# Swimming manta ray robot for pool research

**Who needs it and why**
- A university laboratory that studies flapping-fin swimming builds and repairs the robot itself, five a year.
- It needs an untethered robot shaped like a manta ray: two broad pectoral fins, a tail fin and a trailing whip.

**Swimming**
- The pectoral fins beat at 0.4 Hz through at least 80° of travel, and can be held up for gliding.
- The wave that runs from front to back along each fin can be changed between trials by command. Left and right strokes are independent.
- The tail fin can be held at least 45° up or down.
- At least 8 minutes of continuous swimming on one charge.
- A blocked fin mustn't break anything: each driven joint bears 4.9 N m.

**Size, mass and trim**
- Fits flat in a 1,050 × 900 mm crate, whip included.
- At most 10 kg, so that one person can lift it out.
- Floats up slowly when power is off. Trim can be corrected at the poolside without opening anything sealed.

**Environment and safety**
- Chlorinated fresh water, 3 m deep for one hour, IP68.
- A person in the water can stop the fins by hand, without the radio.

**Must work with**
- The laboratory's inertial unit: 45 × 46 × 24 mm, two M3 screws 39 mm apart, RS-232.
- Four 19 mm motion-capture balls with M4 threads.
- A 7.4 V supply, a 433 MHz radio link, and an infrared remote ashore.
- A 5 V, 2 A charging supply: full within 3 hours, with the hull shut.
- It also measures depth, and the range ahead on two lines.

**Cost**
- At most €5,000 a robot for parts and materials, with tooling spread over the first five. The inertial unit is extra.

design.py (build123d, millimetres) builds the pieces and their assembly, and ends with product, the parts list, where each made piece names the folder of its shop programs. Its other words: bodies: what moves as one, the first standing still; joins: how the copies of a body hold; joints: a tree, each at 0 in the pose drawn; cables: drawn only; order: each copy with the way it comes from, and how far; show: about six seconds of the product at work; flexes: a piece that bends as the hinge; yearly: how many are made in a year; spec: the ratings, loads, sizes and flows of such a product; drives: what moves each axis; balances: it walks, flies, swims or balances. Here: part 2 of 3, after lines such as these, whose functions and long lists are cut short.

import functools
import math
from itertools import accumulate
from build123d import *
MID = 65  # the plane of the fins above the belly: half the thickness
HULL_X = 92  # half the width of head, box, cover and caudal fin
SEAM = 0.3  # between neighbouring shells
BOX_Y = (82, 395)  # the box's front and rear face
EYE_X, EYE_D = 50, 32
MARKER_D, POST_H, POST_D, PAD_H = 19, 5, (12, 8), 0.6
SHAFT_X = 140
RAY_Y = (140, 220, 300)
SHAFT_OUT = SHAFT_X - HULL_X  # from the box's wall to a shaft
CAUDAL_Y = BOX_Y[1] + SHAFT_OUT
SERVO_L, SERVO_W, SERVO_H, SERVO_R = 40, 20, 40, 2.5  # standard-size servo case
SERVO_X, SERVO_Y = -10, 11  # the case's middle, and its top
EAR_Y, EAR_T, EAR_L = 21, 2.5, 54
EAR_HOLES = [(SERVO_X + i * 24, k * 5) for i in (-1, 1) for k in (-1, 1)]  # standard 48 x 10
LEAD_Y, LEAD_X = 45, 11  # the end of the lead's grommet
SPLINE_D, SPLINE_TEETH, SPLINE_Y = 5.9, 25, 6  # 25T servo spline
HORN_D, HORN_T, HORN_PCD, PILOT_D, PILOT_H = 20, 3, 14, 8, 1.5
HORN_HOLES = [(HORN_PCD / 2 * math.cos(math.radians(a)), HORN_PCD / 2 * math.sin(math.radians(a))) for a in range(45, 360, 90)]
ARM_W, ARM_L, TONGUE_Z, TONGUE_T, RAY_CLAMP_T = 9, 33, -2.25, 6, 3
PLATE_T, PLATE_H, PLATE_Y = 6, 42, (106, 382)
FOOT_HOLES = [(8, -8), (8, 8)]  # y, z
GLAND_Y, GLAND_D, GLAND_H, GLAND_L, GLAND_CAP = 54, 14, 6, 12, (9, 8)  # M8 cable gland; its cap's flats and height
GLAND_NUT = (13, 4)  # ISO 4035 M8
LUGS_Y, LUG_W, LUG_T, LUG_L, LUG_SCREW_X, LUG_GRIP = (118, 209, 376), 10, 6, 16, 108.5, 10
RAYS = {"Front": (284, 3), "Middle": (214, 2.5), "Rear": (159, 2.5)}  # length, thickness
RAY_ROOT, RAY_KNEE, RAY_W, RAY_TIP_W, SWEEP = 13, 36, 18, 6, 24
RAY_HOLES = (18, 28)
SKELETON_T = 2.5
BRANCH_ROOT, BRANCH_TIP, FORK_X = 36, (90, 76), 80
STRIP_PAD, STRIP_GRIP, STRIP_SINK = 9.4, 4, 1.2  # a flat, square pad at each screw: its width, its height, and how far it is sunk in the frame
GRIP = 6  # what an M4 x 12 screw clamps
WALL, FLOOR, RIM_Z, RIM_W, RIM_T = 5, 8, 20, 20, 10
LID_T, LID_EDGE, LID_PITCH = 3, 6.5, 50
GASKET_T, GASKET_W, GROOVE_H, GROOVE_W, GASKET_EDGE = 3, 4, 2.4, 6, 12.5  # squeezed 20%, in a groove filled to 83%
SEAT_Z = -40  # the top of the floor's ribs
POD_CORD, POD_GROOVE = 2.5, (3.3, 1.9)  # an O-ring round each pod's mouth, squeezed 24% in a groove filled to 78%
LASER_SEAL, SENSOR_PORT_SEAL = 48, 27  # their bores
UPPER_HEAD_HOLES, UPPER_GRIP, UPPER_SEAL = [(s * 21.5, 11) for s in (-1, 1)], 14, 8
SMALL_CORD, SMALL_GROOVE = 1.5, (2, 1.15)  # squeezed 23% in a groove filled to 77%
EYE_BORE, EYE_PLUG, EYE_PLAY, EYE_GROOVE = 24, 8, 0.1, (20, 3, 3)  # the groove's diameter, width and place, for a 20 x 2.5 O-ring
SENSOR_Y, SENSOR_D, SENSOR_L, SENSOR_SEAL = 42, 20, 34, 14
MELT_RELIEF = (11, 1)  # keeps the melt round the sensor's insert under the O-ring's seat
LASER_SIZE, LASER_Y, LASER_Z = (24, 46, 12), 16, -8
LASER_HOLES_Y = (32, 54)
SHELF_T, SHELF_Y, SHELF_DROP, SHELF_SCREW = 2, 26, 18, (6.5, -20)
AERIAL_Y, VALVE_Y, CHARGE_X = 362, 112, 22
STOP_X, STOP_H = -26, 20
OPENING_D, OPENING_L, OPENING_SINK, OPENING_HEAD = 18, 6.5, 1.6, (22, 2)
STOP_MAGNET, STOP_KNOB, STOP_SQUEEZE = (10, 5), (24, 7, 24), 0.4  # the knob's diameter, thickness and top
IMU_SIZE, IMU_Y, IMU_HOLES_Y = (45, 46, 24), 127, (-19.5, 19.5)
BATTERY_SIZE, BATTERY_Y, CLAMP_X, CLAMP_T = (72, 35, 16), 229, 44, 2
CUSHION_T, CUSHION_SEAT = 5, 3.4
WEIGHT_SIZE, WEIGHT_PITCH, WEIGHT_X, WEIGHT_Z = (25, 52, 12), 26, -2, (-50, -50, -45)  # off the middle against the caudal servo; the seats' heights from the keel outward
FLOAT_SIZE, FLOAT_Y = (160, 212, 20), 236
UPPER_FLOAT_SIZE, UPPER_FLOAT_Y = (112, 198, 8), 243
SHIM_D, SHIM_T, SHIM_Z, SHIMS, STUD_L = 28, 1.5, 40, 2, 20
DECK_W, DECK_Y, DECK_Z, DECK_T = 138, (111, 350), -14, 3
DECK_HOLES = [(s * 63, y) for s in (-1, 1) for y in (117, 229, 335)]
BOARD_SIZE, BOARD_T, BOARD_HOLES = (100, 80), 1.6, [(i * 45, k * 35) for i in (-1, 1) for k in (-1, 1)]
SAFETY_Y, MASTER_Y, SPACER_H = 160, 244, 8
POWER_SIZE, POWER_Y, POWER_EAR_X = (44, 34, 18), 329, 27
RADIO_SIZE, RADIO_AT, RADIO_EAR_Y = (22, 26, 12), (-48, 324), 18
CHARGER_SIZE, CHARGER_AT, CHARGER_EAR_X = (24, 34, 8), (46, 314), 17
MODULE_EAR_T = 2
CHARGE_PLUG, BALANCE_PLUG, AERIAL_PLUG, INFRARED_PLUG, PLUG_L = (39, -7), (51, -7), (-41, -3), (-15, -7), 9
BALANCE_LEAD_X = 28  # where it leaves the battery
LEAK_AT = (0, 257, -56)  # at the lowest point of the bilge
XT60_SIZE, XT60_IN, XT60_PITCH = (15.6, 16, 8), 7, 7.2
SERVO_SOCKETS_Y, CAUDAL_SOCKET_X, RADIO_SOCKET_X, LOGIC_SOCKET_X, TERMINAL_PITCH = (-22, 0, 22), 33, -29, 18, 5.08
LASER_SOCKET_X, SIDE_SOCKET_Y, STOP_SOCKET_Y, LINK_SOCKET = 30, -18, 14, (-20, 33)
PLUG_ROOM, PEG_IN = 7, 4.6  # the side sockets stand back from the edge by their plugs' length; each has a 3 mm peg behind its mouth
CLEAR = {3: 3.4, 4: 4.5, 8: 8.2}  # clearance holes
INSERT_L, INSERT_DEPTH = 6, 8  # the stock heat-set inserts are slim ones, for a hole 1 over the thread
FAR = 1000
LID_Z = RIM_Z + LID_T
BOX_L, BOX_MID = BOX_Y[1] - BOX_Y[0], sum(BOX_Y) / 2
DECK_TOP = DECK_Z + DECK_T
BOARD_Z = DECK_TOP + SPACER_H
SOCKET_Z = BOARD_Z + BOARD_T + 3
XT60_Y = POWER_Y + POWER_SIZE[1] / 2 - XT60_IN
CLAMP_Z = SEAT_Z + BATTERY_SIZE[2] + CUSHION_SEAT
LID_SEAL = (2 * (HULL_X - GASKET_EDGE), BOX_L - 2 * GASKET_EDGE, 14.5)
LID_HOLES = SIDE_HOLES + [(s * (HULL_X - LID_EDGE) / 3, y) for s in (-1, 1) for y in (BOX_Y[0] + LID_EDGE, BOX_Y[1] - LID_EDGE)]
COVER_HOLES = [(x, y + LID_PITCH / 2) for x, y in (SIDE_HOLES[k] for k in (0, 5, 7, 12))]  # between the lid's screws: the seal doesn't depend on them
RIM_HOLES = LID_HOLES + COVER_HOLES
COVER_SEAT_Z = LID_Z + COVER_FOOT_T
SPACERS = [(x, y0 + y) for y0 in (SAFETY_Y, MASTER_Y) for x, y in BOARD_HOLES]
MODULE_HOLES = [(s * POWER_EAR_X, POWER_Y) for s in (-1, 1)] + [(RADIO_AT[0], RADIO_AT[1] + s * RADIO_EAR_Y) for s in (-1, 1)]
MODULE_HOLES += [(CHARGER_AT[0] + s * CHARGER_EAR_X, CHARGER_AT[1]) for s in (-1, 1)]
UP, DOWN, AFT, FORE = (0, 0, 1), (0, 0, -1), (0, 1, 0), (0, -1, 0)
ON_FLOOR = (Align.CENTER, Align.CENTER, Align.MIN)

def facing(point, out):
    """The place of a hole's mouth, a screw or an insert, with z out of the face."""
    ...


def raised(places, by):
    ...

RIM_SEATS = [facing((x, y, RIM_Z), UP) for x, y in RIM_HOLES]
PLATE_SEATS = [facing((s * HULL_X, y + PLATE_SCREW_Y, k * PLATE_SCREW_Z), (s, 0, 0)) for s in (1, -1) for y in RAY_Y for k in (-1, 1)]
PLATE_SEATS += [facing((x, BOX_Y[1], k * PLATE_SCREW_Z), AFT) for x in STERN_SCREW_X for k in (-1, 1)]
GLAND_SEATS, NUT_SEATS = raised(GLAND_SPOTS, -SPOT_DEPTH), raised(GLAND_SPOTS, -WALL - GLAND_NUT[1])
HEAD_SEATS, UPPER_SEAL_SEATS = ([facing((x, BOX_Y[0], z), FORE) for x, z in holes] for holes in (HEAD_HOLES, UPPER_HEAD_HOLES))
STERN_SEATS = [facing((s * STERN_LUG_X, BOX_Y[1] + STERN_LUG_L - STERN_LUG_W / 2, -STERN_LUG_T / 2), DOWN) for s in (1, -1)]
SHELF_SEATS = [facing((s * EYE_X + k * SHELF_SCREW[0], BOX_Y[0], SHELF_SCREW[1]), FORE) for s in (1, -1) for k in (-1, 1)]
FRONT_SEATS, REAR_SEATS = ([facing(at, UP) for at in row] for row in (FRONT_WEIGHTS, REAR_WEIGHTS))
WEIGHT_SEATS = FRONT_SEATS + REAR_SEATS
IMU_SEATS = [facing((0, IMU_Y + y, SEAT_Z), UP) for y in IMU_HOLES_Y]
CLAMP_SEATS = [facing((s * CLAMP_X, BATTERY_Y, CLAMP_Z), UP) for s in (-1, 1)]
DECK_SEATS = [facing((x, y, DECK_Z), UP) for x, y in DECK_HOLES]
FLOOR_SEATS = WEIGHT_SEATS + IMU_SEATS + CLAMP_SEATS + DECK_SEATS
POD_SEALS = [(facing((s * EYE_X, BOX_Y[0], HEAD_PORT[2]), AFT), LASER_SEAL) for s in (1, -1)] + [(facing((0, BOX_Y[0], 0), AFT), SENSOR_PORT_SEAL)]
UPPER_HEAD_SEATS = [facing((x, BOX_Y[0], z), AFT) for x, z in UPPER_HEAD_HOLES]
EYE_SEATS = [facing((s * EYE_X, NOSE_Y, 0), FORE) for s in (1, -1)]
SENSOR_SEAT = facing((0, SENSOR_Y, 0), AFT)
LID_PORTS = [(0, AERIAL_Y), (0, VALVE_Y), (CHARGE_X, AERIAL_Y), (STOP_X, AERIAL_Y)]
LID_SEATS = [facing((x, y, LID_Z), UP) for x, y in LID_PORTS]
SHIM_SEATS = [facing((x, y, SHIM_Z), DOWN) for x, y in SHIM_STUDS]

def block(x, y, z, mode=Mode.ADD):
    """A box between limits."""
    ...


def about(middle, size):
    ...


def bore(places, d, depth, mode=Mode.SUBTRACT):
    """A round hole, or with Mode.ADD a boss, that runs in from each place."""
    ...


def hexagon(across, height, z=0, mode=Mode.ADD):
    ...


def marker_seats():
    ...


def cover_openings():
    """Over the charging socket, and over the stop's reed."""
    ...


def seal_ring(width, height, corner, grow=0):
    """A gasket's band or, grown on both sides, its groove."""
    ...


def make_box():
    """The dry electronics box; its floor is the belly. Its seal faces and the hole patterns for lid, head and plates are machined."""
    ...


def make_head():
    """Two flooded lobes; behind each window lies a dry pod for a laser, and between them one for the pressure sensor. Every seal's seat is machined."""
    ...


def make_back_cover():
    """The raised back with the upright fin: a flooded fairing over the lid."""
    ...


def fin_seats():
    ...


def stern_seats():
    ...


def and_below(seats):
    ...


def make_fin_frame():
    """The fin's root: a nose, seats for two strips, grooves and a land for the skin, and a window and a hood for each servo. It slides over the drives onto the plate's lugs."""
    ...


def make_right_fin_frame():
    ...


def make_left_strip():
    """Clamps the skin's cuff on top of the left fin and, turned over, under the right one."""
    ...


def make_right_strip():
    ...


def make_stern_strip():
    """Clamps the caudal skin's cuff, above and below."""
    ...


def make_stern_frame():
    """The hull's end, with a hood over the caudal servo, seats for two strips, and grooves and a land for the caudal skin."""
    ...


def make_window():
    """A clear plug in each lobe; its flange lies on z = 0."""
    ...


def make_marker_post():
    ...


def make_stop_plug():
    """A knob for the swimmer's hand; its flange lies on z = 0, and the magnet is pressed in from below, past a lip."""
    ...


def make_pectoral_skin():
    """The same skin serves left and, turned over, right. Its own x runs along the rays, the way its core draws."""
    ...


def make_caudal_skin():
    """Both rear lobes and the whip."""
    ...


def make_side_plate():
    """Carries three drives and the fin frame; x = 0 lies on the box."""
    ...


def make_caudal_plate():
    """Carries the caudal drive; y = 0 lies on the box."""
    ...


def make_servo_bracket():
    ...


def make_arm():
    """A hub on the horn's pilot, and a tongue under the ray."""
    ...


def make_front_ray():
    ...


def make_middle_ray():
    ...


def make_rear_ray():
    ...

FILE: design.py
def make_caudal_skeleton():
    """A stem, two straight branches that end in cross pieces, and two curved ones."""
    run = Vector(BRANCH_TIP[0] - BRANCH_ROOT, BRANCH_TIP[1])
    angle = math.degrees(math.atan2(run.Y, run.X))
    with BuildPart() as part:
        with BuildSketch() as plan:
            Polygon((RAY_ROOT, 0), (FORK_X + 4, 0), (FORK_X + 4, 4), (RAY_KNEE, RAY_W / 2 - 1), (RAY_ROOT, RAY_W / 2 - 1), align=None)
            with Locations(Location((BRANCH_ROOT, 0), angle)):
                Polygon((3, -5.5), (run.length, -2.5), (run.length, 2.5), (3, 5.5), align=None)
                with Locations((run.length, 0)):
                    SlotOverall(16, 4.5, rotation=90)
            with BuildLine():
                inner = Line((FORK_X + 4, 0), (FORK_X + 22, 22))
                sweep_in = TangentArc(inner @ 1, (FORK_X + 30, 51), tangent=inner % 1)
                outer = Line((FORK_X - 7, 0), (FORK_X + 17, 25))
                sweep_out = TangentArc(outer @ 1, (FORK_X + 26, 51), tangent=outer % 1)
                ThreePointArc(sweep_in @ 1, (FORK_X + 28, 53), sweep_out @ 1)
                Line(inner @ 0, outer @ 0)
            make_face()
            split(bisect_by=Plane.XZ, keep=Keep.BOTTOM)
            mirror(about=Plane.XZ)
            fillet(inside_corners(plan.face()), 2)
            fillet(plan.vertices().group_by(Axis.X)[0], 2)
            with Locations(*[(x, 0) for x in RAY_HOLES]):
                Circle(CLEAR[3] / 2, mode=Mode.SUBTRACT)
        extrude(amount=SKELETON_T / 2, both=True)
    return part.part


def inside_corners(face):
    """The corners round which more than half of the room is material."""
    ring = [Vector(0.3, 0).rotate(Axis.Z, a) for a in range(5, 360, 10)]
    return [v for v in face.vertices() if sum(face.is_inside(Vector(v) + step) for step in ring) > 20]


def ray_seat():
    """The outline of a ray's pads and clamp."""
    with BuildSketch() as seat:
        with Locations((sum(RAY_HOLES) / 2, 0)):
            RectangleRounded(ARM_L - RAY_ROOT, ARM_W + 2, 1)
        with Locations(*[(x, 0) for x in RAY_HOLES]):
            Circle(CLEAR[3] / 2, mode=Mode.SUBTRACT)
    return seat.sketch


def make_ray_clamp():
    """Carries the ray's bending past its holes, and keeps the stainless heads off it."""
    with BuildPart() as clamp:
        extrude(Pos(0, 0, -TONGUE_Z) * ray_seat(), RAY_CLAMP_T)
    return clamp.part


def pad(ray_thickness):
    """One under a ray and one over it: they bring it to the plane of the fins, and insulate it from arm and clamp."""
    with BuildPart() as part:
        extrude(Pos(0, 0, TONGUE_Z) * ray_seat(), -TONGUE_Z - ray_thickness / 2)
    return part.part


def make_front_pad():
    return pad(RAYS["Front"][1])


def make_rear_pad():
    """Also for the middle ray and the caudal skeleton, which are as thick."""
    return pad(RAYS["Rear"][1])


# ---------------------------------------------------------------- Lid and inner fittings

def make_lid():
    with BuildPart() as lid:
        with BuildSketch():
            with Locations((0, BOX_MID)):
                RectangleRounded(2 * (HULL_X - SEAM), BOX_L - 2 * SEAM, 3)
            with Locations(*RIM_HOLES):
                Circle(CLEAR[4] / 2, mode=Mode.SUBTRACT)
            with Locations(*LID_PORTS):
                Circle(CLEAR[8] / 2, mode=Mode.SUBTRACT)
        extrude(amount=LID_T)
    return lid.part


def make_lid_gasket():
    with BuildPart() as gasket:
        extrude(seal_ring(*LID_SEAL), GASKET_T)
    return gasket.part


def make_laser_shelf():
    """A bent shelf on the box's front wall; its top is z = 0 and its foot lies on y = 0."""
    reach = BOX_Y[0] - SHELF_Y
    with BuildPart() as shelf:
        with BuildSketch(Plane.YZ) as side:
            Polygon((0, 0), (-reach, 0), (-reach, -SHELF_T), (-SHELF_T, -SHELF_T), (-SHELF_T, -SHELF_DROP), (0, -SHELF_DROP), align=None)
            fillet([v for v in side.vertices() if (v.X, v.Y) == (0, 0)], 2 * SHELF_T)
            fillet([v for v in side.vertices() if (v.X, v.Y) == (-SHELF_T, -SHELF_T)], SHELF_T)
        extrude(amount=LASER_SIZE[0] / 2, both=True)
        bore([Pos(0, y - BOX_Y[0], 0) for y in LASER_HOLES_Y], CLEAR[3], SHELF_T)
        bore([facing((k * SHELF_SCREW[0], 0, SHELF_SCREW[1] - LASER_Z), AFT) for k in (-1, 1)], CLEAR[3], SHELF_T)
    return shelf.part


def make_deck():
    with BuildPart() as deck:
        with BuildSketch():
            with Locations((0, sum(DECK_Y) / 2)):
                RectangleRounded(DECK_W, DECK_Y[1] - DECK_Y[0], 6)
            with Locations(*DECK_HOLES, *SPACERS, *MODULE_HOLES):
                Circle(CLEAR[3] / 2, mode=Mode.SUBTRACT)
        extrude(amount=DECK_T)
    return deck.part


def make_battery_clamp():
    with BuildPart() as clamp:
        with BuildSketch():
            SlotCenterToCenter(2 * CLAMP_X, 14)
            with Locations((-CLAMP_X, 0), (CLAMP_X, 0)):
                Circle(CLEAR[3] / 2, mode=Mode.SUBTRACT)
        extrude(amount=CLAMP_T)
    return clamp.part


def make_battery_pad():
    with BuildPart() as part:
        with BuildSketch():
            RectangleRounded(BATTERY_SIZE[0] + 4, 20, 2)
        extrude(amount=CUSHION_T)
    return part.part


def foam_slab(size):
    with BuildPart() as part:
        with BuildSketch():
            RectangleRounded(*size[:2], 20)
        extrude(amount=size[2])
    return part.part


def make_float():
    """Closed-cell foam on the lid; with the weights on the floor it keeps the robot upright."""
    return foam_slab(FLOAT_SIZE)


def make_upper_float():
    """A second layer, in the crown of the cover."""
    return foam_slab(UPPER_FLOAT_SIZE)


def make_trim_shim():
    with BuildPart() as shim:
        Cylinder(SHIM_D / 2, SHIM_T, align=ON_FLOOR)
        Hole(CLEAR[4] / 2)
    return shim.part


def make_trim_weight():
    with BuildPart() as weight:
        Box(*WEIGHT_SIZE, align=ON_FLOOR)
        Hole(CLEAR[3] / 2)
    return weight.part


def make_board(pegs=()):
    """A bare board's outline."""
    with BuildPart() as board:
        with BuildSketch():
            RectangleRounded(*BOARD_SIZE, 3)
            with Locations(*BOARD_HOLES):
                Circle(1.6, mode=Mode.SUBTRACT)
            for peg in pegs:
                with Locations(peg):
                    Circle(1.5, mode=Mode.SUBTRACT)
        extrude(amount=BOARD_T)
    return board.part


def make_master_board():
    x, y = (size / 2 - PEG_IN for size in BOARD_SIZE)
    return make_board([(s * (x - PLUG_ROOM), at) for s in (-1, 1) for at in SERVO_SOCKETS_Y] + [(CAUDAL_SOCKET_X, y)])


def make_safety_board():
    return make_board()


# ---------------------------------------------------------------- Bought parts

def spline_teeth():
    with BuildSketch() as star:
        Polygon(*[Vector(SPLINE_D / 2 - 0.25 * (k % 2), 0).rotate(Axis.Z, 180 * k / SPLINE_TEETH) for k in range(2 * SPLINE_TEETH)], align=None)
    return star.sketch


def make_servo():
    with BuildPart() as case:
        with BuildSketch(Plane.XZ.offset(-SERVO_Y)):
            with Locations((SERVO_X, 0)):
                RectangleRounded(SERVO_L, SERVO_W, SERVO_R)
        extrude(amount=-SERVO_H)
        with BuildSketch(Plane.XZ.offset(-EAR_Y)):
            with Locations((SERVO_X, 0)):
                RectangleRounded(EAR_L, SERVO_W - 2, 2)
            with Locations(*EAR_HOLES):
                Circle(2.15, mode=Mode.SUBTRACT)
        extrude(amount=-EAR_T)
        bore([facing((LEAD_X, LEAD_Y, 0), (1, 0, 0))], 5, 3, Mode.ADD)
        bore([facing((0, SERVO_Y, 0), FORE)], 8.05, 12)
    return case.part


def make_servo_output():
    with BuildPart() as output:
        extrude(Plane.XZ.offset(-SPLINE_Y) * spline_teeth(), SPLINE_Y - SERVO_Y)
        bore([facing((0, SERVO_Y, 0), FORE)], 8, 11.9, Mode.ADD)
        bore([facing((0, SPLINE_Y, 0), FORE)], 3, 7)  # M3
    return output.part


def make_horn():
    face = facing((0, ARM_W / 2, 0), FORE)
    with BuildPart() as horn:
        bore([face], HORN_D, HORN_T, Mode.ADD)
        bore([face], 9, HORN_T + 2.5, Mode.ADD)
        bore(raised([face], PILOT_H), PILOT_D - 0.04, PILOT_H, Mode.ADD)
        extrude(Plane.XZ.offset(-SPLINE_Y) * spline_teeth(), SPLINE_Y - SERVO_Y, mode=Mode.SUBTRACT)
        bore(raised([face], PILOT_H), 3.2, SPLINE_Y)
        bore([facing((x, ARM_W / 2, z), FORE) for x, z in HORN_HOLES], 3, HORN_T)  # M3
    return horn.part


def seal_groove(bore_d):
    """In the face z = 0, for an O-ring of 1.5 cord."""
    with BuildSketch() as ring:
        Circle(bore_d / 2 + SMALL_GROOVE[0])
        Circle(bore_d / 2, mode=Mode.SUBTRACT)
    extrude(ring.sketch, SMALL_GROOVE[1], mode=Mode.SUBTRACT)


def bulkhead_foot():
    """M8, with an O-ring under its head."""
    with BuildPart() as foot:
        Cylinder(GLAND_D / 2, GLAND_H / 2, align=ON_FLOOR)
        hexagon(12, GLAND_H / 2, GLAND_H / 2)
        seal_groove(8.5)
        bore([Pos()], 8, GLAND_L, Mode.ADD)
    return foot.part


def make_penetrator():
    """A gland whose cap squeezes a rubber sleeve onto the lead."""
    across, height = GLAND_CAP
    with BuildPart() as gland:
        add(bulkhead_foot())
        Cylinder(4, GLAND_H + height, align=ON_FLOOR)
        hexagon(across, height - 3, GLAND_H + 2)
        Hole(1.7)
    return gland.part


def make_aerial():
    with BuildPart() as aerial:
        add(bulkhead_foot())
        Cylinder(3, 44, align=ON_FLOOR)
    return aerial.part


def make_stop_sensor():
    """The reed lies along the stem, in its tip."""
    with BuildPart() as sensor:
        add(bulkhead_foot())
        Cylinder(3, STOP_H, align=ON_FLOOR)
        chamfer(sensor.edges().group_by(Axis.Z)[-1], 0.5)
    return sensor.part


def make_relief_valve():
    """Its cap unscrews for the vacuum pump."""
    with BuildPart() as valve:
        add(bulkhead_foot())
        bore([Pos(0, 0, GLAND_H + 9)], 11, 9, Mode.ADD)
        chamfer(valve.edges().group_by(Axis.Z)[-1], 0.8)
        bore([facing((s * 5.5, 0, GLAND_H + 4), (s, 0, 0)) for s in (-1, 1)], 3, 2.5)
    return valve.part


def make_charge_socket():
    """With its sealing cap screwed on."""
    with BuildPart() as socket:
        add(bulkhead_foot())
        Cylinder(4, GLAND_H + 2, align=ON_FLOOR)
        bore([Pos(0, 0, GLAND_H + 10)], 11, 9, Mode.ADD)
        chamfer(socket.edges().group_by(Axis.Z)[-1], 0.8)
    return socket.part


def make_cover_stopper():
    """Its head lies on z = 0."""
    with BuildPart() as stopper:
        bore([Pos()], OPENING_D, OPENING_L, Mode.ADD)
        bore([Pos(0, 0, OPENING_HEAD[1])], OPENING_HEAD[0], OPENING_HEAD[1], Mode.ADD)
    return stopper.part


def make_pressure_sensor():
    with BuildPart() as sensor:
        Cylinder(SENSOR_D / 2, SENSOR_L - 8, align=ON_FLOOR)
        hexagon(14, 8, SENSOR_L - 8)
        seal_groove(SENSOR_SEAL - 0.5)
        bore([Pos()], 8, 9, Mode.ADD)
        bore([Pos(0, 0, -3)], 2.5, 6)
    return sensor.part


def make_laser():
    """Its underside is z = 0 and its lenses lie at y = 0."""
    with BuildPart() as laser:
        Box(*LASER_SIZE, align=(Align.CENTER, Align.MIN, Align.MIN))
        bore([facing((s * 5.5, 0, 6), FORE) for s in (-1, 1)], 8, 1)
        bore([facing((0, y - LASER_Y, 0), DOWN) for y in LASER_HOLES_Y], 3, 5)  # M3
    return laser.part


def make_imu():
    with BuildPart() as imu:
        Box(*IMU_SIZE[:2], MODULE_EAR_T, align=ON_FLOOR)
        Box(IMU_SIZE[0], IMU_SIZE[1] - 14, IMU_SIZE[2], align=ON_FLOOR)
        chamfer(imu.edges().group_by(Axis.Z)[-1], 2)
        bore([facing((IMU_SIZE[0] / 2 + 24, 0, 12), (1, 0, 0))], 9, 24, Mode.ADD)  # push-pull plug
        bore([Pos(0, y, MODULE_EAR_T) for y in IMU_HOLES_Y], 3.2, MODULE_EAR_T)
    return imu.part


def make_module(size, ears=()):
    """A potted module or pack, with an ear at each given point."""
    with BuildPart() as module:
        Box(*size, align=ON_FLOOR)
        fillet(module.edges().filter_by(Axis.Z), min(size) / 8)
        for x, y in ears:
            block(about(x, 10.4), about(y, 10.4), (0, MODULE_EAR_T))
            bore([Pos(x, y, MODULE_EAR_T)], 3.2, MODULE_EAR_T)
    return module.part


def make_power_module():
    """With the battery's socket in its rear face, and the infrared receiver's plug in its front face."""
    with BuildPart() as module:
        add(make_module(POWER_SIZE, [(s * POWER_EAR_X, 0) for s in (-1, 1)]))
        block(about(0, XT60_SIZE[0]), (POWER_SIZE[1] / 2 - XT60_IN, FAR), about(SOCKET_Z - DECK_TOP, XT60_SIZE[2] - 0.04), Mode.SUBTRACT)
        block(about(INFRARED_PLUG[0], 7.8), (-POWER_SIZE[1] / 2 - PLUG_L, 0), about(INFRARED_PLUG[1] - DECK_TOP, 4.5))  # JST PH, three poles
    return module.part


def make_charger():
    """With the plugs of the charging lead and of the battery's balance lead in its rear face."""
    with BuildPart() as charger:
        add(make_module(CHARGER_SIZE, [(s * CHARGER_EAR_X, 0) for s in (-1, 1)]))
        for (x, z), width in ((CHARGE_PLUG, 7.3), (BALANCE_PLUG, 12.3)):  # JST XH, two and four poles
            block(about(x - CHARGER_AT[0], width), (0, CHARGER_SIZE[1] / 2 + PLUG_L), about(z - DECK_TOP, 5))
    return charger.part


def make_radio():
    """With the aerial's plug in its rear face."""
    with BuildPart() as radio:
        add(make_module(RADIO_SIZE, [(0, s * RADIO_EAR_Y) for s in (-1, 1)]))
        bore([facing((AERIAL_PLUG[0] - RADIO_AT[0], RADIO_SIZE[1] / 2 + PLUG_L, AERIAL_PLUG[1] - DECK_TOP), AFT)], 5, PLUG_L + 2, Mode.ADD)  # MCX
    return radio.part


def make_battery_plug():
    with BuildPart() as plug:
        Box(*XT60_SIZE, align=(Align.CENTER, Align.MIN, Align.CENTER))
        chamfer(plug.edges().filter_by(Axis.Y).group_by(Axis.X)[0], 2.5)
    return plug.part


def make_marker():
    """Its flat is z = 0."""
    with BuildPart() as ball:
        with Locations((0, 0, MARKER_D / 2 - 1)):
            Sphere(MARKER_D / 2)
        split(bisect_by=Plane.XY)
        bore([facing((0, 0, 0), DOWN)], 4, 11)  # M4
    return ball.part


@functools.cache
def make_screw(kind, d, length):
    """ISO 4762 cap, ISO 7380 button or ISO 10642 countersunk head."""
    r = d / 2
    head, top, key = {"cap": ({3: 2.75, 4: 3.5}[d], d, {3: 2.5, 4: 3}[d]), "button": (0.95 * d, 0.55 * d, {3: 2, 4: 2.5}[d]), "sunk": (1.12 * d, 0, 2.5)}[kind]
    with BuildPart() as screw:
        with BuildSketch(Plane.XZ):
            with BuildLine():
                shank = Polyline((0, top), (0, -length), (r - 0.35, -length), (r, 0.35 - length), (r, r - head if kind == "sunk" else 0), (head, 0))
                if kind == "cap":
                    Polyline((head, 0), (head, top - 0.3), (head - 0.3, top), (0, top))
                elif kind == "button":
                    Line((head, 0), (head, 0.25))
                    RadiusArc((head, 0.25), (0.4 * d, top), -d)
                    Line((0.4 * d, top), (0, top))
                else:
                    Line(shank @ 1, (0, 0))
            make_face()
        revolve(axis=Axis.Z)
        hexagon(key, -0.4 * d, top, Mode.SUBTRACT)
    return screw.part


@functools.cache
def make_insert(d, length=INSERT_L):
    with BuildPart() as insert:
        bore([Pos()], d + 1, length, Mode.ADD)
        Hole(d / 2)
    return insert.part


@functools.cache
def make_nut(d, across, height):
    with BuildPart() as nut:
        hexagon(across, height)
        Hole(d / 2)
    return nut.part


def make_rod(d, length):
    with BuildPart() as rod:
        bore([Pos()], d, length, Mode.ADD)
    return rod.part


@functools.cache
def make_o_ring(bore_d, cord):
    with BuildPart() as ring:
        Torus((bore_d + cord) / 2, cord / 2)
    return ring.part


# ---------------------------------------------------------------- Places

HULL = Pos(0, 0, MID)
# Drives 1 to 3 are the left fin's from the front, 4 to 6 the right fin's, 7 the caudal fin's
SHAFTS = [((s * SHAFT_X, y, 0), (s, 0, 0)) for s in (1, -1) for y in RAY_Y] + [((0, CAUDAL_Y, 0), AFT)]
DRIVES = [Location(Plane(at, x_dir=out, z_dir=UP if k < 3 else DOWN)) for k, (at, out) in enumerate(SHAFTS)]
ARMS = [Location(Plane(at, x_dir=out, z_dir=UP)) for at, out in SHAFTS]  # every tongue lies under its ray
SIDES = [Pos(), Rot(0, 180, 0)]
STOPPER_SEAT, STOP_SEAT = raised(cover_openings(), -OPENING_SINK)

if __name__ == "__main__":
    def copies(part, places):
        return [HULL * place * part for place in places]

    def on_drives(places):
        return [drive * place for drive in DRIVES for place in places]

    def under_and_over(arms):
        return [arm * Rot(turn, 0, 0) for turn in (0, 180) for arm in arms]

    # Five above and five below on the left fin, then on the right; three and three on the stern
    skin_seats = and_below(fin_seats()) + and_below([Pos(-2 * seat.position.X, 0, 0) * seat for seat in fin_seats()]) + and_below(stern_seats())

    assembly = Compound(children=[
        HULL * make_box(),  # Box-1
        HULL * make_head(),  # Head-1
        HULL * make_back_cover(),  # Back cover-1
        HULL * make_fin_frame(),  # Left fin frame-1
        HULL * make_right_fin_frame(),  # Right fin frame-1
        HULL * make_stern_frame(),  # Stern frame-1
        *copies(make_pectoral_skin(), [side * Rot(0, 0, SWEEP) for side in SIDES]),  # Pectoral skin
        HULL * make_caudal_skin(),  # Caudal skin-1
        *copies(make_left_strip(), SIDES),  # Left strip
        *copies(make_right_strip(), SIDES),  # Right strip
        *copies(make_stern_strip(), SIDES),  # Stern strip
        *copies(make_insert(3), skin_seats),  # Strip insert
        *copies(make_screw("button", 3, 10), raised(skin_seats, STRIP_GRIP)),  # Strip screw
        *copies(make_window(), EYE_SEATS),  # Window
        *copies(make_o_ring(20, 2.5), raised(EYE_SEATS, -EYE_GROOVE[2] - EYE_GROOVE[1] / 2)),  # Window seal
        *copies(make_insert(4), marker_seats()),  # Marker insert
        *copies(make_rod(4, STUD_L), raised(marker_seats(), STUD_L - INSERT_L)),  # Marker stud
        *copies(make_marker_post(), raised(marker_seats(), 1)),  # Marker post
        *copies(make_marker(), raised(marker_seats(), POST_H)),  # Marker
        *copies(make_insert(4), SHIM_SEATS),  # Shim insert
        *copies(make_rod(4, STUD_L), raised(SHIM_SEATS, STUD_L - INSERT_L)),  # Shim stud
        *copies(make_trim_shim(), [place for k in range(SHIMS) for place in raised(SHIM_SEATS, k * SHIM_T)]),  # Trim shim
        *copies(make_nut(4, 7, 5), raised(SHIM_SEATS, SHIMS * SHIM_T)),  # Shim nut
        HULL * STOPPER_SEAT * make_cover_stopper(),  # Cover stopper-1
        HULL * STOP_SEAT * make_stop_plug(),  # Stop plug-1
        HULL * STOP_SEAT * make_rod(*STOP_MAGNET),  # Stop magnet-1

        *copies(make_side_plate(), [side * Pos(HULL_X, 0, 0) for side in SIDES]),  # Side plate
        HULL * Pos(0, BOX_Y[1], 0) * make_caudal_plate(),  # Caudal plate-1
        *copies(make_servo_bracket(), DRIVES),  # Servo bracket
        *copies(make_servo(), DRIVES),  # Servo
        *copies(make_servo_output(), DRIVES),  # Servo output
        *copies(make_horn(), DRIVES),  # Horn
        *copies(make_arm(), ARMS),  # Arm
        *copies(make_front_pad(), under_and_over(ARMS[0:6:3])),  # Front pad
        *copies(make_rear_pad(), under_and_over(ARMS[1:3] + ARMS[4:])),  # Rear pad
        *copies(make_front_ray(), DRIVES[0:6:3]),  # Front ray
        *copies(make_middle_ray(), DRIVES[1:6:3]),  # Middle ray
        *copies(make_rear_ray(), DRIVES[2:6:3]),  # Rear ray
        HULL * ARMS[6] * make_caudal_skeleton(),  # Caudal skeleton-1
        *copies(make_ray_clamp(), ARMS),  # Ray clamp
        *copies(make_screw("cap", 4, 8), on_drives([facing((x, EAR_Y + EAR_T, z), AFT) for x, z in EAR_HOLES])),  # Ear screw
        *copies(make_screw("sunk", 4, 10), on_drives([facing((-SHAFT_OUT, y, z), (-1, 0, 0)) for y, z in FOOT_HOLES])),  # Foot screw
        *copies(make_screw("cap", 3, 8), on_drives([facing((0, ARM_W / 2 - PILOT_H, 0), FORE)])),  # Horn screw
        *copies(make_screw("button", 3, 12), on_drives([facing((x, -ARM_W / 2, z), FORE) for x, z in HORN_HOLES])),  # Arm screw
        *copies(make_screw("button", 3, 12), [arm * Pos(x, 0, RAY_CLAMP_T - TONGUE_Z) for arm in ARMS for x in RAY_HOLES]),  # Ray screw
        *copies(make_insert(4), PLATE_SEATS),  # Plate insert
        *copies(make_screw("sunk", 4, 12), raised(PLATE_SEATS, PLATE_T)),  # Plate screw
        *copies(make_screw("cap", 4, 16), [Pos(s * LUG_SCREW_X, y, LUG_T / 2 + LUG_GRIP) for s in (1, -1) for y in LUGS_Y]),  # Frame screw
        *copies(make_insert(4), STERN_SEATS),  # Stern insert
        *copies(make_screw("cap", 4, 12), raised(STERN_SEATS, GRIP)),  # Stern screw
        *copies(make_penetrator(), GLAND_SEATS),  # Penetrator
        *copies(make_o_ring(9, 1.5), raised(GLAND_SEATS + LID_SEATS, 0.575)),  # Penetrator seal
        *copies(make_nut(8, *GLAND_NUT), NUT_SEATS + raised(LID_SEATS, -LID_T - GLAND_NUT[1])),  # Penetrator nut

        *copies(make_o_ring(LASER_SEAL, POD_CORD), [seat * Pos(0, 0, -POD_GROOVE[1] / 2) for seat, _ in POD_SEALS[:2]]),  # Pod seal
        HULL * POD_SEALS[2][0] * Pos(0, 0, -POD_GROOVE[1] / 2) * make_o_ring(SENSOR_PORT_SEAL, POD_CORD),  # Port seal-1
        *copies(make_insert(4), HEAD_SEATS),  # Head insert
        *copies(make_screw("cap", 4, 12), raised(HEAD_SEATS, GRIP)),  # Head screw
        *copies(make_insert(4), UPPER_HEAD_SEATS),  # Upper head insert
        *copies(make_o_ring(UPPER_SEAL, SMALL_CORD), raised(UPPER_SEAL_SEATS, -SMALL_GROOVE[1] / 2)),  # Screw seal
        *copies(make_screw("cap", 4, 20), raised(UPPER_HEAD_SEATS, UPPER_GRIP)),  # Upper head screw
        HULL * SENSOR_SEAT * Pos(0, 0, -MELT_RELIEF[1]) * make_insert(8, 8),  # Sensor insert-1
        HULL * SENSOR_SEAT * Pos(0, 0, 0.575) * make_o_ring(SENSOR_SEAL, 1.5),  # Sensor seal-1
        HULL * SENSOR_SEAT * make_pressure_sensor(),  # Pressure sensor-1
        *copies(make_laser_shelf(), [Pos(s * EYE_X, BOX_Y[0], LASER_Z) for s in (1, -1)]),  # Laser shelf
        *copies(make_laser(), [Pos(s * EYE_X, LASER_Y, LASER_Z) for s in (1, -1)]),  # Laser sensor
        *copies(make_screw("button", 3, 6), [facing((s * EYE_X, y, LASER_Z - SHELF_T), DOWN) for s in (1, -1) for y in LASER_HOLES_Y]),  # Laser screw
        *copies(make_insert(3), SHELF_SEATS),  # Shelf insert
        *copies(make_screw("cap", 3, 8), raised(SHELF_SEATS, SHELF_T)),  # Shelf screw
        HULL * Pos(EYE_X, LASER_Y + 6, LASER_Z + LASER_SIZE[2]) * make_module((8, 12, 5)),  # Infrared receiver-1

        *copies(make_insert(3), FLOOR_SEATS),  # Floor insert
        *copies(make_trim_weight(), [Pos(seat.position) for seat in WEIGHT_SEATS + raised(FRONT_SEATS, WEIGHT_SIZE[2])]),  # Trim weight
        *copies(make_screw("cap", 3, 30), raised(FRONT_SEATS, 2 * WEIGHT_SIZE[2])),  # Front weight screw
        *copies(make_screw("cap", 3, 16), raised(REAR_SEATS, WEIGHT_SIZE[2])),  # Rear weight screw
        HULL * Pos(0, IMU_Y, SEAT_Z) * make_imu(),  # Inertial unit-1
        HULL * Pos(0, BATTERY_Y, SEAT_Z) * make_module(BATTERY_SIZE),  # Battery-1
        HULL * Pos(0, BATTERY_Y, SEAT_Z + BATTERY_SIZE[2]) * make_battery_pad(),  # Battery pad-1
        HULL * Pos(0, BATTERY_Y, CLAMP_Z) * make_battery_clamp(),  # Battery clamp-1
        HULL * Pos(LEAK_AT) * make_module((14, 10, 4)),  # Leak probe-1
        *copies(make_screw("cap", 3, 8), raised(IMU_SEATS, MODULE_EAR_T) + raised(CLAMP_SEATS, CLAMP_T)),  # Floor screw
        HULL * Pos(0, 0, DECK_Z) * make_deck(),  # Deck-1
        *copies(make_screw("cap", 3, 8), raised(DECK_SEATS, DECK_T)),  # Deck screw
        *copies(make_nut(3, 5.5, SPACER_H), [Pos(x, y, DECK_TOP) for x, y in SPACERS]),  # Spacer
        *copies(make_screw("button", 3, 6), [facing((x, y, DECK_Z), DOWN) for x, y in SPACERS]),  # Spacer screw
        HULL * Pos(0, SAFETY_Y, BOARD_Z) * make_safety_board(),  # Safety board-1
        HULL * Pos(0, MASTER_Y, BOARD_Z) * make_master_board(),  # Master board-1
        *copies(make_screw("button", 3, 6), [Pos(x, y, BOARD_Z + BOARD_T) for x, y in SPACERS]),  # Board screw
        HULL * Pos(0, POWER_Y, DECK_TOP) * make_power_module(),  # Power module-1
        HULL * Pos(0, XT60_Y, SOCKET_Z) * make_battery_plug(),  # Battery plug-1
        HULL * Pos(*RADIO_AT, DECK_TOP) * make_radio(),  # Radio-1
        HULL * Pos(*CHARGER_AT, DECK_TOP) * make_charger(),  # Charger-1
        *copies(make_screw("cap", 3, 8), [Pos(x, y, DECK_TOP + MODULE_EAR_T) for x, y in MODULE_HOLES]),  # Module screw
        *copies(make_nut(3, 5.5, 2.4), [facing((x, y, DECK_Z), DOWN) for x, y in MODULE_HOLES]),  # Module nut

        *copies(make_insert(4), RIM_SEATS),  # Rim insert
        HULL * Pos(0, BOX_MID, RIM_Z - GROOVE_H) * make_lid_gasket(),  # Lid gasket-1
        HULL * Pos(0, 0, RIM_Z) * make_lid(),  # Lid-1
        HULL * Pos(0, FLOAT_Y, LID_Z) * make_float(),  # Float-1
        HULL * Pos(0, UPPER_FLOAT_Y, LID_Z + FLOAT_SIZE[2]) * make_upper_float(),  # Upper float-1
        HULL * LID_SEATS[0] * make_aerial(),  # Aerial-1
        HULL * LID_SEATS[1] * make_relief_valve(),  # Relief valve-1
        HULL * LID_SEATS[2] * make_charge_socket(),  # Charge socket-1
        HULL * LID_SEATS[3] * make_stop_sensor(),  # Stop sensor-1
        *copies(make_screw("button", 4, 10), [Pos(x, y, LID_Z) for x, y in LID_HOLES]),  # Lid screw
        *copies(make_screw("cap", 4, 12), [Pos(x, y, COVER_SEAT_Z) for x, y in COVER_HOLES]),  # Cover screw
    ])


# ---------------------------------------------------------------- Product

def named(piece, *numbers):
    return [f"{piece}-{n}" for n in numbers]


def every(piece, count):
    return named(piece, *range(1, count + 1))


def of_drive(piece, drive, each=1):
    return named(piece, *range(each * (drive - 1) + 1, each * drive + 1))


def made(folder, material, finish):
    return {"folder": folder, "material": material, "finish": finish}


def bought(name, finish, **more):
    return {"bought": name, "finish": finish, **more}


def thread(d, pitch, start, end, male=False):
    return {"male": male, "d": d, "pitch": pitch, "from": list(start), "to": list(end)}


def put(copies, way, travel=30):
    return {"put": copies, "from": list(way), "travel": travel}


def cable(d, finish, corners):
    """A lead along straight runs, with bends of a little over three diameters."""
    points = [Vector(p) + Vector(0, 0, MID) for p in corners]
    ways = [(b - a).normalized() for a, b in zip(points, points[1:])]
    through = [(points[0], ways[0])]
    for corner, a, b in zip(points[1:], ways, ways[1:]):
        ease = max(3.15 * d * math.tan(math.radians(a.get_angle(b) / 2)), 2)
        through += [(corner - a * ease, a), (corner + b * ease, b)]
    through.append((points[-1], ways[-1]))
    return {"d": d, "finish": finish, "through": [["hull", [round(v, 2) for v in p], [round(v, 3) for v in way]] for p, way in through]}


def cores(colours, corners, pitch=2):
    """Single cores side by side, at their plug's pitch: 2 for JST PH, 2.5 for XH."""
    colours = colours.split()
    return [cable(1.2, f"{colour} rubber", [(x + pitch * (k - (len(colours) - 1) / 2), y, z) for x, y, z in corners]) for k, colour in enumerate(colours)]


JOINTS = [f"{side} {place} ray" for side in ("left", "right") for place in ("front", "middle", "rear")] + ["caudal fin"]
BLADES = [f"{place} ray-{n}" for n in (1, 2) for place in RAYS] + ["Caudal skeleton-1"]
UNDER_PADS, OVER_PADS = ([name for n in (1, 2) for name in named("Front pad", 2 * k + n) + named("Rear pad", 5 * k + 2 * n - 1, 5 * k + 2 * n)] + named("Rear pad", 5 * k + 5) for k in (0, 1))
SKINS = {1: "Pectoral skin-1", 4: "Pectoral skin-2", 7: "Caudal skin-1"}  # each is fast to its frame and bent by all its rays, but is listed with the leading one
STRIPS = {1: ("Left strip-1", "Right strip-2"), 4: ("Right strip-1", "Left strip-2"), 7: ("Stern strip-1", "Stern strip-2")}  # above, below
FRAMES = {1: "Left fin frame-1", 4: "Right fin frame-1", 7: "Stern frame-1"}
STRIP_NUMBERS = {1: (range(1, 6), range(6, 11)), 4: (range(11, 16), range(16, 21)), 7: (range(21, 24), range(24, 27))}  # of their inserts and screws
FIN_MIDDLE_Y = 260  # on the shafts' line, in the middle of the skin
BOARD_X, BOARD_Y = (v / 2 for v in BOARD_SIZE)
CHARGER_PLUGS_Y = CHARGER_AT[1] + CHARGER_SIZE[1] / 2 + PLUG_L
HULL_BLACK, SKIN_BLACK, STEEL = "#121314 paint", "#282b2c rubber", "stainless steel"
SERVO = "waterproof servo 50 kg cm, 7.4 V 3.8 A, coreless motor, steel gears, 25T, with potentiometer and stall cut-off"
FITTING_THREAD = [thread(8, 1.25, (0, 0, 0), (0, 0, -GLAND_L), True)]


def servo_lead(drive):
    """From the servo's grommet behind its case, through the penetrator, to its socket on the master board."""
    outside = [(LEAD_X, LEAD_Y), (LEAD_X + 11, LEAD_Y), (LEAD_X + 11, LEAD_Y + 20), (0, LEAD_Y + 20), (-22, GLAND_Y)]
    corners = [tuple((DRIVES[drive - 1] * Pos(x, y, 0)).position) for x, y in outside]
    if drive == 7:
        return cable(3, "black rubber", corners + [(GLAND_Y, 345, 0), (CAUDAL_SOCKET_X, 302, SOCKET_Z), (CAUDAL_SOCKET_X, MASTER_Y + BOARD_Y, SOCKET_Z)])
    s, k = (1 if drive < 4 else -1), (drive - 1) % 3
    gland, socket = RAY_Y[k] + GLAND_Y, MASTER_Y + SERVO_SOCKETS_Y[k]
    inside = [(69, gland, 0), (69, 318, 0), (61, 296, SOCKET_Z), (61, socket, SOCKET_Z)] if k == 2 else [(73, gland, 0), (57, socket, SOCKET_Z)]
    return cable(3, "black rubber", corners + [(s * x, y, z) for x, y, z in inside + [(BOARD_X - PLUG_ROOM, socket, SOCKET_Z)]])


def drive_steps(n):
    """One drive, built aside."""
    aft = tuple(round(v) for v in DRIVES[n - 1].y_axis.direction)
    fore = tuple(-v for v in aft)
    return {"group": f"drive {n}", "steps": [
        {"put": named("Servo bracket", n)},
        put(named("Servo", n) + named("Servo output", n), aft),
        put(of_drive("Ear screw", n, 4), aft),
        put(named("Horn", n), fore),
        put(named("Horn screw", n), fore),
        put(named("Arm", n), fore),
        put(of_drive("Arm screw", n, 4), fore)]}


def frame_steps(n):
    """A frame takes the inserts for its strips."""
    return {"group": f"frame {n}", "steps": [{"put": [FRAMES[n]]}, *[put(named("Strip insert", *row), way) for row, way in zip(STRIP_NUMBERS[n], (UP, DOWN))]]}


def strip_steps(n):
    return [step for strip, row, way in zip(STRIPS[n], STRIP_NUMBERS[n], (UP, DOWN)) for step in (put([strip], way), put(named("Strip screw", *row), way))]


def fin_steps(side, s):
    """A side plate takes three drives and goes on the box as one. The leads are then pushed through their glands and the caps tightened, in the open; the frame slides over it all."""
    n = 1 if s > 0 else 2
    drives = range(3 * n - 2, 3 * n + 1)
    return [{"group": f"{side} side", "steps": [
        {"put": named("Side plate", n)},
        *[step for k in drives for step in (drive_steps(k), put([f"@drive {k}"], (s, 0, 0), 40), put(of_drive("Foot screw", k, 2), (-s, 0, 0)))]]},
        put([f"@{side} side"], (s, 0, 0)),
        put(of_drive("Plate screw", n, 6), (s, 0, 0), 90),
        frame_steps(drives[0]),
        put([f"@frame {drives[0]}"], (s, 0, 0), 90),
        put(of_drive("Frame screw", n, 3), UP, 50)]


def fitting_steps(fitting, n, way):
    """A bulkhead fitting with its O-ring from outside, its nut from inside; in the box the nut lies ready in its pocket."""
    back, nut = [-v for v in way], named("Penetrator nut", n)
    steps = [{"group": f"fitting {n}", "steps": [{"put": [fitting]}, put(named("Penetrator seal", n), back, 15)]}, put([f"@fitting {n}"], way, 15)]
    return steps + [put(nut, back)] if way == UP else [{"put": nut, "path": [[v * 25 for v in back], [0, 0, 60]]}] + steps


def stroke(left, right, caudal):
    """One half stroke of both fins, and the caudal fin's held angle."""
    return {"move": dict(zip(JOINTS, [left] * 3 + [right] * 3 + [caudal])), "seconds": 1.25}


product = {
    "name": "Biomimetic manta ray underwater robot",
    "yearly": 5,
    "balances": True,
    "pieces": {
        # Box and head are sintered with stock, impregnated with epoxy, machined at every seal, and painted
        "Box": made("box", "PA12", HULL_BLACK),
        "Head": made("head", "PA12", HULL_BLACK),
        "Back cover": made("back_cover", "PA12", HULL_BLACK),
        "Left fin frame": made("left_fin_frame", "PA12", HULL_BLACK),
        "Right fin frame": made("right_fin_frame", "PA12", HULL_BLACK),
        "Stern frame": made("stern_frame", "PA12", HULL_BLACK),
        "Left strip": made("left_strip", "PA12", HULL_BLACK),
        "Right strip": made("right_strip", "PA12", HULL_BLACK),
        "Stern strip": made("stern_strip", "PA12", HULL_BLACK),
        # Shore A 10. At full stroke with 20 degrees of lag, skin and water ask about 1.8 N m of the front servo at the peak and 1.15 rms, and half that of the others.
        "Pectoral skin": made("pectoral_skin", "silicone", SKIN_BLACK),
        "Caudal skin": made("caudal_skin", "silicone", SKIN_BLACK),
        "Window": made("window", "acrylic", "clear"),
        "Marker post": made("marker_post", "acetal (POM)", "black plastic"),
        "Stop plug": made("stop_plug", "silicone", "#e8641c rubber"),  # Shore A 50
        "Side plate": made("side_plate", "aluminium 6061-T6", "black anodised aluminium"),
        "Caudal plate": made("caudal_plate", "aluminium 6061-T6", "black anodised aluminium"),
        "Servo bracket": made("servo_bracket", "aluminium 6061-T6", "black anodised aluminium"),
        "Arm": made("arm", "aluminium 6061-T6", "aluminium"),
        "Ray clamp": made("ray_clamp", "aluminium 5052-H32", "aluminium"),
        **{f"{place} ray": made(f"{place.lower()}_ray", "aluminium 7075-T6", "black anodised aluminium") for place in RAYS},
        "Caudal skeleton": made("caudal_skeleton", "aluminium 7075-T6", "black anodised aluminium"),
        "Front pad": made("front_pad", "PET", "white plastic"),
        "Rear pad": made("rear_pad", "PET", "white plastic"),
        "Lid": made("lid", "aluminium 6061-T6", "aluminium"),
        "Lid gasket": made("lid_gasket", "rubber NBR", "black rubber"),
        "Laser shelf": made("laser_shelf", "aluminium 5052-H32", "aluminium"),
        "Deck": made("deck", "acrylic", "clear"),
        "Battery clamp": made("battery_clamp", "aluminium 5052-H32", "aluminium"),
        "Battery pad": made("battery_pad", "foam", "black rubber"),
        # Rigid closed-cell foam, which keeps its volume at 3 m
        "Float": made("float", "foam", "#d8c98a plastic"),
        "Upper float": made("upper_float", "foam", "#d8c98a plastic"),
        "Trim shim": made("trim_shim", "stainless steel 316", STEEL),
        "Trim weight": made("trim_weight", "stainless steel 304", STEEL),
        "Master board": made("master_board", "FR4", "green"),
        "Safety board": made("safety_board", "FR4", "blue"),

        "Servo": bought(SERVO, "#2a8fd0 paint", grams=76),
        "Servo output": bought(SERVO, STEEL, grams=4, threads=[thread(3, 0.5, (0, SPLINE_Y, 0), (0, SPLINE_Y + 7, 0))]),
        "Horn": bought("round servo horn 25T, 20 mm, 4 x M3", "aluminium", material="aluminium 6061-T6", threads=[thread(3, 0.5, (x, ARM_W / 2, z), (x, ARM_W / 2 + HORN_T, z)) for x, z in HORN_HOLES]),
        "Marker": bought("retroreflective marker ball 19 mm, M4", "#f2f2e6 plastic", grams=4, threads=[thread(4, 0.7, (0, 0, 0), (0, 0, 11))]),
        "Penetrator": bought("compression cable gland M8 for 3 mm cable, IP68", "aluminium", material="aluminium 6061-T6", threads=FITTING_THREAD),
        "Relief valve": bought("pressure relief valve M8, opens at 0.2 bar, with vacuum test port, IP68", "aluminium", material="aluminium 6061-T6", threads=FITTING_THREAD),
        "Charge socket": bought("bulkhead charging socket M8, 2 poles, 3 A, with sealing cap, IP68", "black plastic", grams=7, threads=FITTING_THREAD),
        "Stop sensor": bought("reed proximity sensor M8 bulkhead, normally open, closes at 3 mT or less and opens at 1 mT or more, 3.3 V 1 mA, IP68, with lead and plug", "black plastic", grams=5, threads=FITTING_THREAD),
        "Aerial": bought("stub antenna 433 MHz, M8 bulkhead, IP68", "black plastic", grams=9, threads=FITTING_THREAD),
        "Cover stopper": bought("ribbed rubber stopper for an 18 mm hole, with 22 mm head", "black rubber", grams=2),
        "Stop magnet": bought("neodymium disc magnet N42, 10 x 5 mm, epoxy-coated", "black plastic", grams=3),
        "Pressure sensor": bought("pressure sensor 0 to 2 bar, 5 V 5 mA, serial, M8, with lead and plug", STEEL, grams=42, threads=[thread(8, 1.25, (0, 0, 0), (0, 0, -9), True)]),
        "Laser sensor": bought("laser distance sensor 650 nm, 5 V 80 mA, serial", "#2446b8 plastic", grams=18, threads=[thread(3, 0.5, (0, y - LASER_Y, 0), (0, y - LASER_Y, 5)) for y in LASER_HOLES_Y]),
        "Infrared receiver": bought("infrared receiver 38 kHz, 5 V 1 mA, with lead and plug", "black plastic", grams=1),
        "Inertial unit": bought("inertial sensor SBG Ellipse2, 5 V 0.6 W, RS-232, with plug", "#c8283c paint", grams=55),
        "Leak probe": bought("leak sensor probe 3.3 V 1 mA, self-adhesive", "white plastic", grams=1),
        "Battery": bought("lithium polymer battery 7.4 V 1500 mAh 30C, with protection, and a four-pole lead for balancing and its 10 k thermistor", "#3a56c8 plastic", grams=90),
        "Battery plug": bought("XT60 plug, 60 A", "yellow plastic", grams=4),
        "Power module": bought("remote power switch module 7.4 V 40 A, with 30 A fuse, infrared input, servo cut-off input and 1 A logic output", "black plastic", grams=45),
        "Charger": bought("lithium charger module for two cells, 5 V 2 A in with reverse blocking, 8.4 V 1 A out, with balancer and thermistor input", "#1f6b3a plastic", grams=9),
        "Radio": bought("radio module 433 MHz, 5 V 0.5 W, serial", "#b8bcc0 paint", grams=12),
        "Spacer": bought("hexagon spacer M3 x 8, tapped through", "brass", material="brass C360", threads=[thread(3, 0.5, (0, 0, 0), (0, 0, SPACER_H))]),
        "Window seal": {"bought": "ORING 20x2.5"},
        "Pod seal": {"bought": f"ORING {LASER_SEAL}x{POD_CORD}"},
        "Port seal": {"bought": f"ORING {SENSOR_PORT_SEAL}x{POD_CORD}"},
        "Sensor seal": {"bought": f"ORING {SENSOR_SEAL}x1.5"},
        "Screw seal": {"bought": f"ORING {UPPER_SEAL}x{SMALL_CORD}"},
        "Penetrator seal": {"bought": "ORING 9x1.5"},
        **{f"{place} insert": {"bought": "INSERT M4x6"} for place in ("Marker", "Shim", "Plate", "Stern", "Head", "Upper head", "Rim")},
        **{f"{place} insert": {"bought": "INSERT M3x6"} for place in ("Shelf", "Floor", "Strip")},
        "Sensor insert": {"bought": "INSERT M8x8"},
        # The screws of the drives and the studs are set with medium threadlocker, which also keeps the water out of their threads
        **{name: bought(size, STEEL, material="stainless steel 316") for name, size in {
            "Marker stud": "ROD M4x20", "Shim stud": "ROD M4x20", "Shim nut": "ISO10511 M4", "Penetrator nut": "ISO4035 M8", "Module nut": "ISO4032 M3",
            "Ear screw": "ISO4762 M4x8", "Foot screw": "ISO10642 M4x10", "Plate screw": "ISO10642 M4x12",
            "Horn screw": "ISO4762 M3x8", "Arm screw": "ISO7380 M3x12", "Ray screw": "ISO7380 M3x12", "Strip screw": "ISO7380 M3x10",
            "Frame screw": "ISO4762 M4x16", "Stern screw": "ISO4762 M4x12", "Upper head screw": "ISO4762 M4x20",
            "Laser screw": "ISO7380 M3x6", "Shelf screw": "ISO4762 M3x8", "Front weight screw": "ISO4762 M3x30", "Rear weight screw": "ISO4762 M3x16",
            "Floor screw": "ISO4762 M3x8", "Deck screw": "ISO4762 M3x8", "Module screw": "ISO4762 M3x8",
            "Spacer screw": "ISO7380 M3x6", "Board screw": "ISO7380 M3x6", "Lid screw": "ISO7380 M4x10"}.items()},
        **{f"{place} screw": bought("ISO4762 M4x12", "blackened steel", material="stainless steel 316") for place in ("Cover", "Head")},
    },
    "bodies": {
        "hull": ["Box-1"],
        **{name: [BLADES[n - 1], UNDER_PADS[n - 1], OVER_PADS[n - 1], *[f"{piece}-{n}" for piece in ("Servo output", "Horn", "Horn screw", "Arm", "Ray clamp")],
                  *of_drive("Arm screw", n, 4), *of_drive("Ray screw", n, 2)] + ([SKINS[n]] if n in SKINS else [])
           for n, name in enumerate(JOINTS, 1)},
    },
    # The skins need no join to the hull: the strips squeeze their cuffs and shut their beads in the frames' grooves
    "joins": [
        *[[BLADES[n - 1], SKINS[first], "glue"] for first in (1, 4) for n in range(first, first + 3)],  # silicone adhesive, on primer
        *[[insert, FRAMES[n], "press"] for n, rows in STRIP_NUMBERS.items() for row in rows for insert in named("Strip insert", *row)],
        *[[insert, "Box-1", "press"] for insert in every("Plate insert", len(PLATE_SEATS)) + every("Stern insert", 2) + every("Rim insert", len(RIM_SEATS)) + every("Shelf insert", 4) + every("Floor insert", len(FLOOR_SEATS))],
        *[[insert, "Box-1", "press"] for insert in every("Head insert", len(HEAD_SEATS))],
        *[[insert, "Head-1", "press"] for insert in every("Upper head insert", 2) + ["Sensor insert-1"]],
        *[[insert, "Back cover-1", "press"] for insert in every("Marker insert", 4) + every("Shim insert", 4)],
        ["Battery plug-1", "Power module-1", "press"],  # its contacts grip, and it pulls out by hand
        *[[window, "Head-1", "glue"] for window in every("Window", 2)],
        ["Infrared receiver-1", "Laser sensor-1", "glue"],
        ["Leak probe-1", "Box-1", "glue"],
        ["Battery pad-1", "Battery clamp-1", "glue"],
        ["Float-1", "Lid-1", "glue"],
        ["Upper float-1", "Float-1", "glue"],
        ["Cover stopper-1", "Back cover-1", "press"],
        ["Stop plug-1", "Back cover-1", "press"],  # squeezed in its hole, and it pulls out by hand
        ["Stop magnet-1", "Stop plug-1", "press"],  # behind the plug's lip
    ],
    "joints": [
        *[{"name": JOINTS[n - 1], "type": "hinge", "on": "hull", "moves": JOINTS[n - 1], "at": [at[0], FIN_MIDDLE_Y, MID], "axis": [0, -out[0], 0], "range": [-40, 50],
           "flexes": SKINS[1 if n < 4 else 4]} for n, (at, out) in enumerate(SHAFTS[:6], 1)],
        {"name": "caudal fin", "type": "hinge", "on": "hull", "moves": "caudal fin", "at": [0, CAUDAL_Y, MID], "axis": [1, 0, 0], "range": [-55, 55], "flexes": SKINS[7]},
    ],
    "drives": [{"joint": name, "by": [f"Servo-{n}", f"Servo output-{n}"], "rated": 1.6, "peak": 4.9, "speed": 400, "brake": False} for n, name in enumerate(JOINTS, 1)],
    # Battery rail: 7.4 V, 45 A at most, by two 14 AWG wires and an XT60 plug to the power module and its 30 A fuse.
    #   Charging, with the hull shut: 5 V, 2 A from the capped socket under the cover's stopper, by a two-core lead to the charger, whose reverse blocking keeps the socket dead.
    #   The charger steps up to 1 A and then a steady 8.4 V at the pack, by the pack's four-core lead (minus, middle tap, plus, thermistor). It balances both cells to 4.2 V in two hours, and stops outside 0 to 45 C.
    # Servo rail: 7.4 V, 7 A rated, 26.6 A with all seven stalled; from the power module by four 14 AWG wires to the master board's terminal, two 24 A ways for each pole.
    #   Servos 1 to 7, 3.8 A each at stall, with their own driver, potentiometer and stall cut-off: supply through a 5 A fuse each, and pulse, from master J1 to J7 (Micro-Fit, 5 A), by a three-core lead.
    #   Each lead is pushed through its gland, whose cap seals and relieves it, and gets its plug inside. A servo comes out with skin and fin frame off and its contacts unlatched; nothing is potted.
    #   The rays stay in the skin: with the strips off, its hollow root is rolled back over the fin, which bares their screws.
    # Logic rail: 7.4 V, 1 A, from the power module to master J9, which makes 5 V (from 5.5 V up) and 3.3 V and feeds the safety board by the link, master J11 to safety J1.
    #   Lasers: safety J2 and J3. Pressure sensor: J4. Inertial unit: J5, RS-232. Leak probe: J6. Stop sensor: J7. Radio: master J10, and a coaxial lead to the aerial.
    # Stop: the servo rail is on only while the safety board's watchdog gets pulses. They end on a stop by radio, a lost radio link, a leak, a low battery, a silent master or a hung controller.
    #   In the water the magnet in the stop plug holds the stop sensor's reed closed. Pulling the plug out opens it, which cuts the rail at once; so does an unplugged lead or a broken core.
    #   The 10 x 5 N42 disc gives the reed 11 mT from its seat, where 3 close it, and less than the 1 mT at which it opens from 30 mm above. Ashore the infrared remote switches the power module on and off, by the receiver's lead and plug.
    "cables": [
        *[servo_lead(n) for n in range(1, 8)],
        *[cable(3.2, colour, [(x, BATTERY_Y + BATTERY_SIZE[1] / 2, -28), (x, 270, -28), (x, 305, -20), (x, 367, -20), (x, 367, SOCKET_Z), (x, XT60_Y + XT60_SIZE[1], SOCKET_Z)])
          for x, colour in ((XT60_PITCH / 2, "red rubber"), (-XT60_PITCH / 2, "black rubber"))],
        *[cable(3.2, colour, [(x, POWER_Y - POWER_SIZE[1] / 2, SOCKET_Z), (x, MASTER_Y + BOARD_Y, SOCKET_Z)])
          for x, colour in (((k - 1.5) * TERMINAL_PITCH, "red rubber" if k > 1 else "black rubber") for k in range(4))],
        # On the master board's rear edge pin 1 lies toward +x. J9: 1 red 7.4 V, 2 black ground, 3 yellow enable. J10: 1 red 5 V, 2 black ground, 3 blue to the radio, 4 green from it
        *cores("yellow black red", [(LOGIC_SOCKET_X, POWER_Y - POWER_SIZE[1] / 2, SOCKET_Z), (LOGIC_SOCKET_X, MASTER_Y + BOARD_Y, SOCKET_Z)]),
        *cores("red black blue green yellow white", [(LINK_SOCKET[0], SAFETY_Y + LINK_SOCKET[1], SOCKET_Z + 4), (LINK_SOCKET[0], SAFETY_Y + LINK_SOCKET[1], 14), (LINK_SOCKET[0], MASTER_Y - LINK_SOCKET[1], 14), (LINK_SOCKET[0], MASTER_Y - LINK_SOCKET[1], SOCKET_Z + 4)]),
        *cores("green blue black red", [(-41, RADIO_AT[1] - RADIO_SIZE[1] / 2, -2), (-41, 306, -2), (RADIO_SOCKET_X, 290, SOCKET_Z), (RADIO_SOCKET_X, MASTER_Y + BOARD_Y, SOCKET_Z)]),
        *cores("black white red yellow", [(BALANCE_LEAD_X, BATTERY_Y + BATTERY_SIZE[1] / 2, -28), (BALANCE_LEAD_X, 262, -28), (BALANCE_LEAD_X, 280, -20), (BALANCE_PLUG[0], 335, -20), (BALANCE_PLUG[0], 374, -20),
                                          (BALANCE_PLUG[0], 374, BALANCE_PLUG[1]), (BALANCE_PLUG[0], CHARGER_PLUGS_Y, BALANCE_PLUG[1])], pitch=2.5),
        # The three leads to the lid lie in loops in the rear bay: it lifts 150 mm and more, and their plugs are pulled from above
        cable(1.8, "black rubber", [(AERIAL_PLUG[0], RADIO_AT[1] + RADIO_SIZE[1] / 2 + PLUG_L, AERIAL_PLUG[1]), (AERIAL_PLUG[0], 358, AERIAL_PLUG[1]), (AERIAL_PLUG[0], 358, -26), (-72, 358, -26), (-72, 380, -26),
                                    (-16, 380, -26), (-16, AERIAL_Y, -26), (-16, AERIAL_Y, 5), (0, AERIAL_Y, 5), (0, AERIAL_Y, LID_Z - GLAND_L)]),
        cable(2.6, "black rubber", [(CHARGE_PLUG[0], CHARGER_PLUGS_Y, CHARGE_PLUG[1]), (CHARGE_PLUG[0], 381, CHARGE_PLUG[1]), (CHARGE_PLUG[0], 381, -26), (74, 381, -26), (74, AERIAL_Y, -26),
                                    (CHARGE_X, AERIAL_Y, -26), (CHARGE_X, AERIAL_Y, LID_Z - GLAND_L)]),
        cable(2, "grey rubber", [(STOP_X, AERIAL_Y, LID_Z - GLAND_L), (STOP_X, AERIAL_Y, -12), (STOP_X, 376, -12), (-72, 376, -12), (-72, 366, -21), (-32, 368, -19), (-32, 382, -19), (-76, 382, -19), (-76, 382, 4),
                                 (-76, SAFETY_Y + STOP_SOCKET_Y, 4), (-64, SAFETY_Y + STOP_SOCKET_Y, SOCKET_Z), (-BOARD_X, SAFETY_Y + STOP_SOCKET_Y, SOCKET_Z)]),
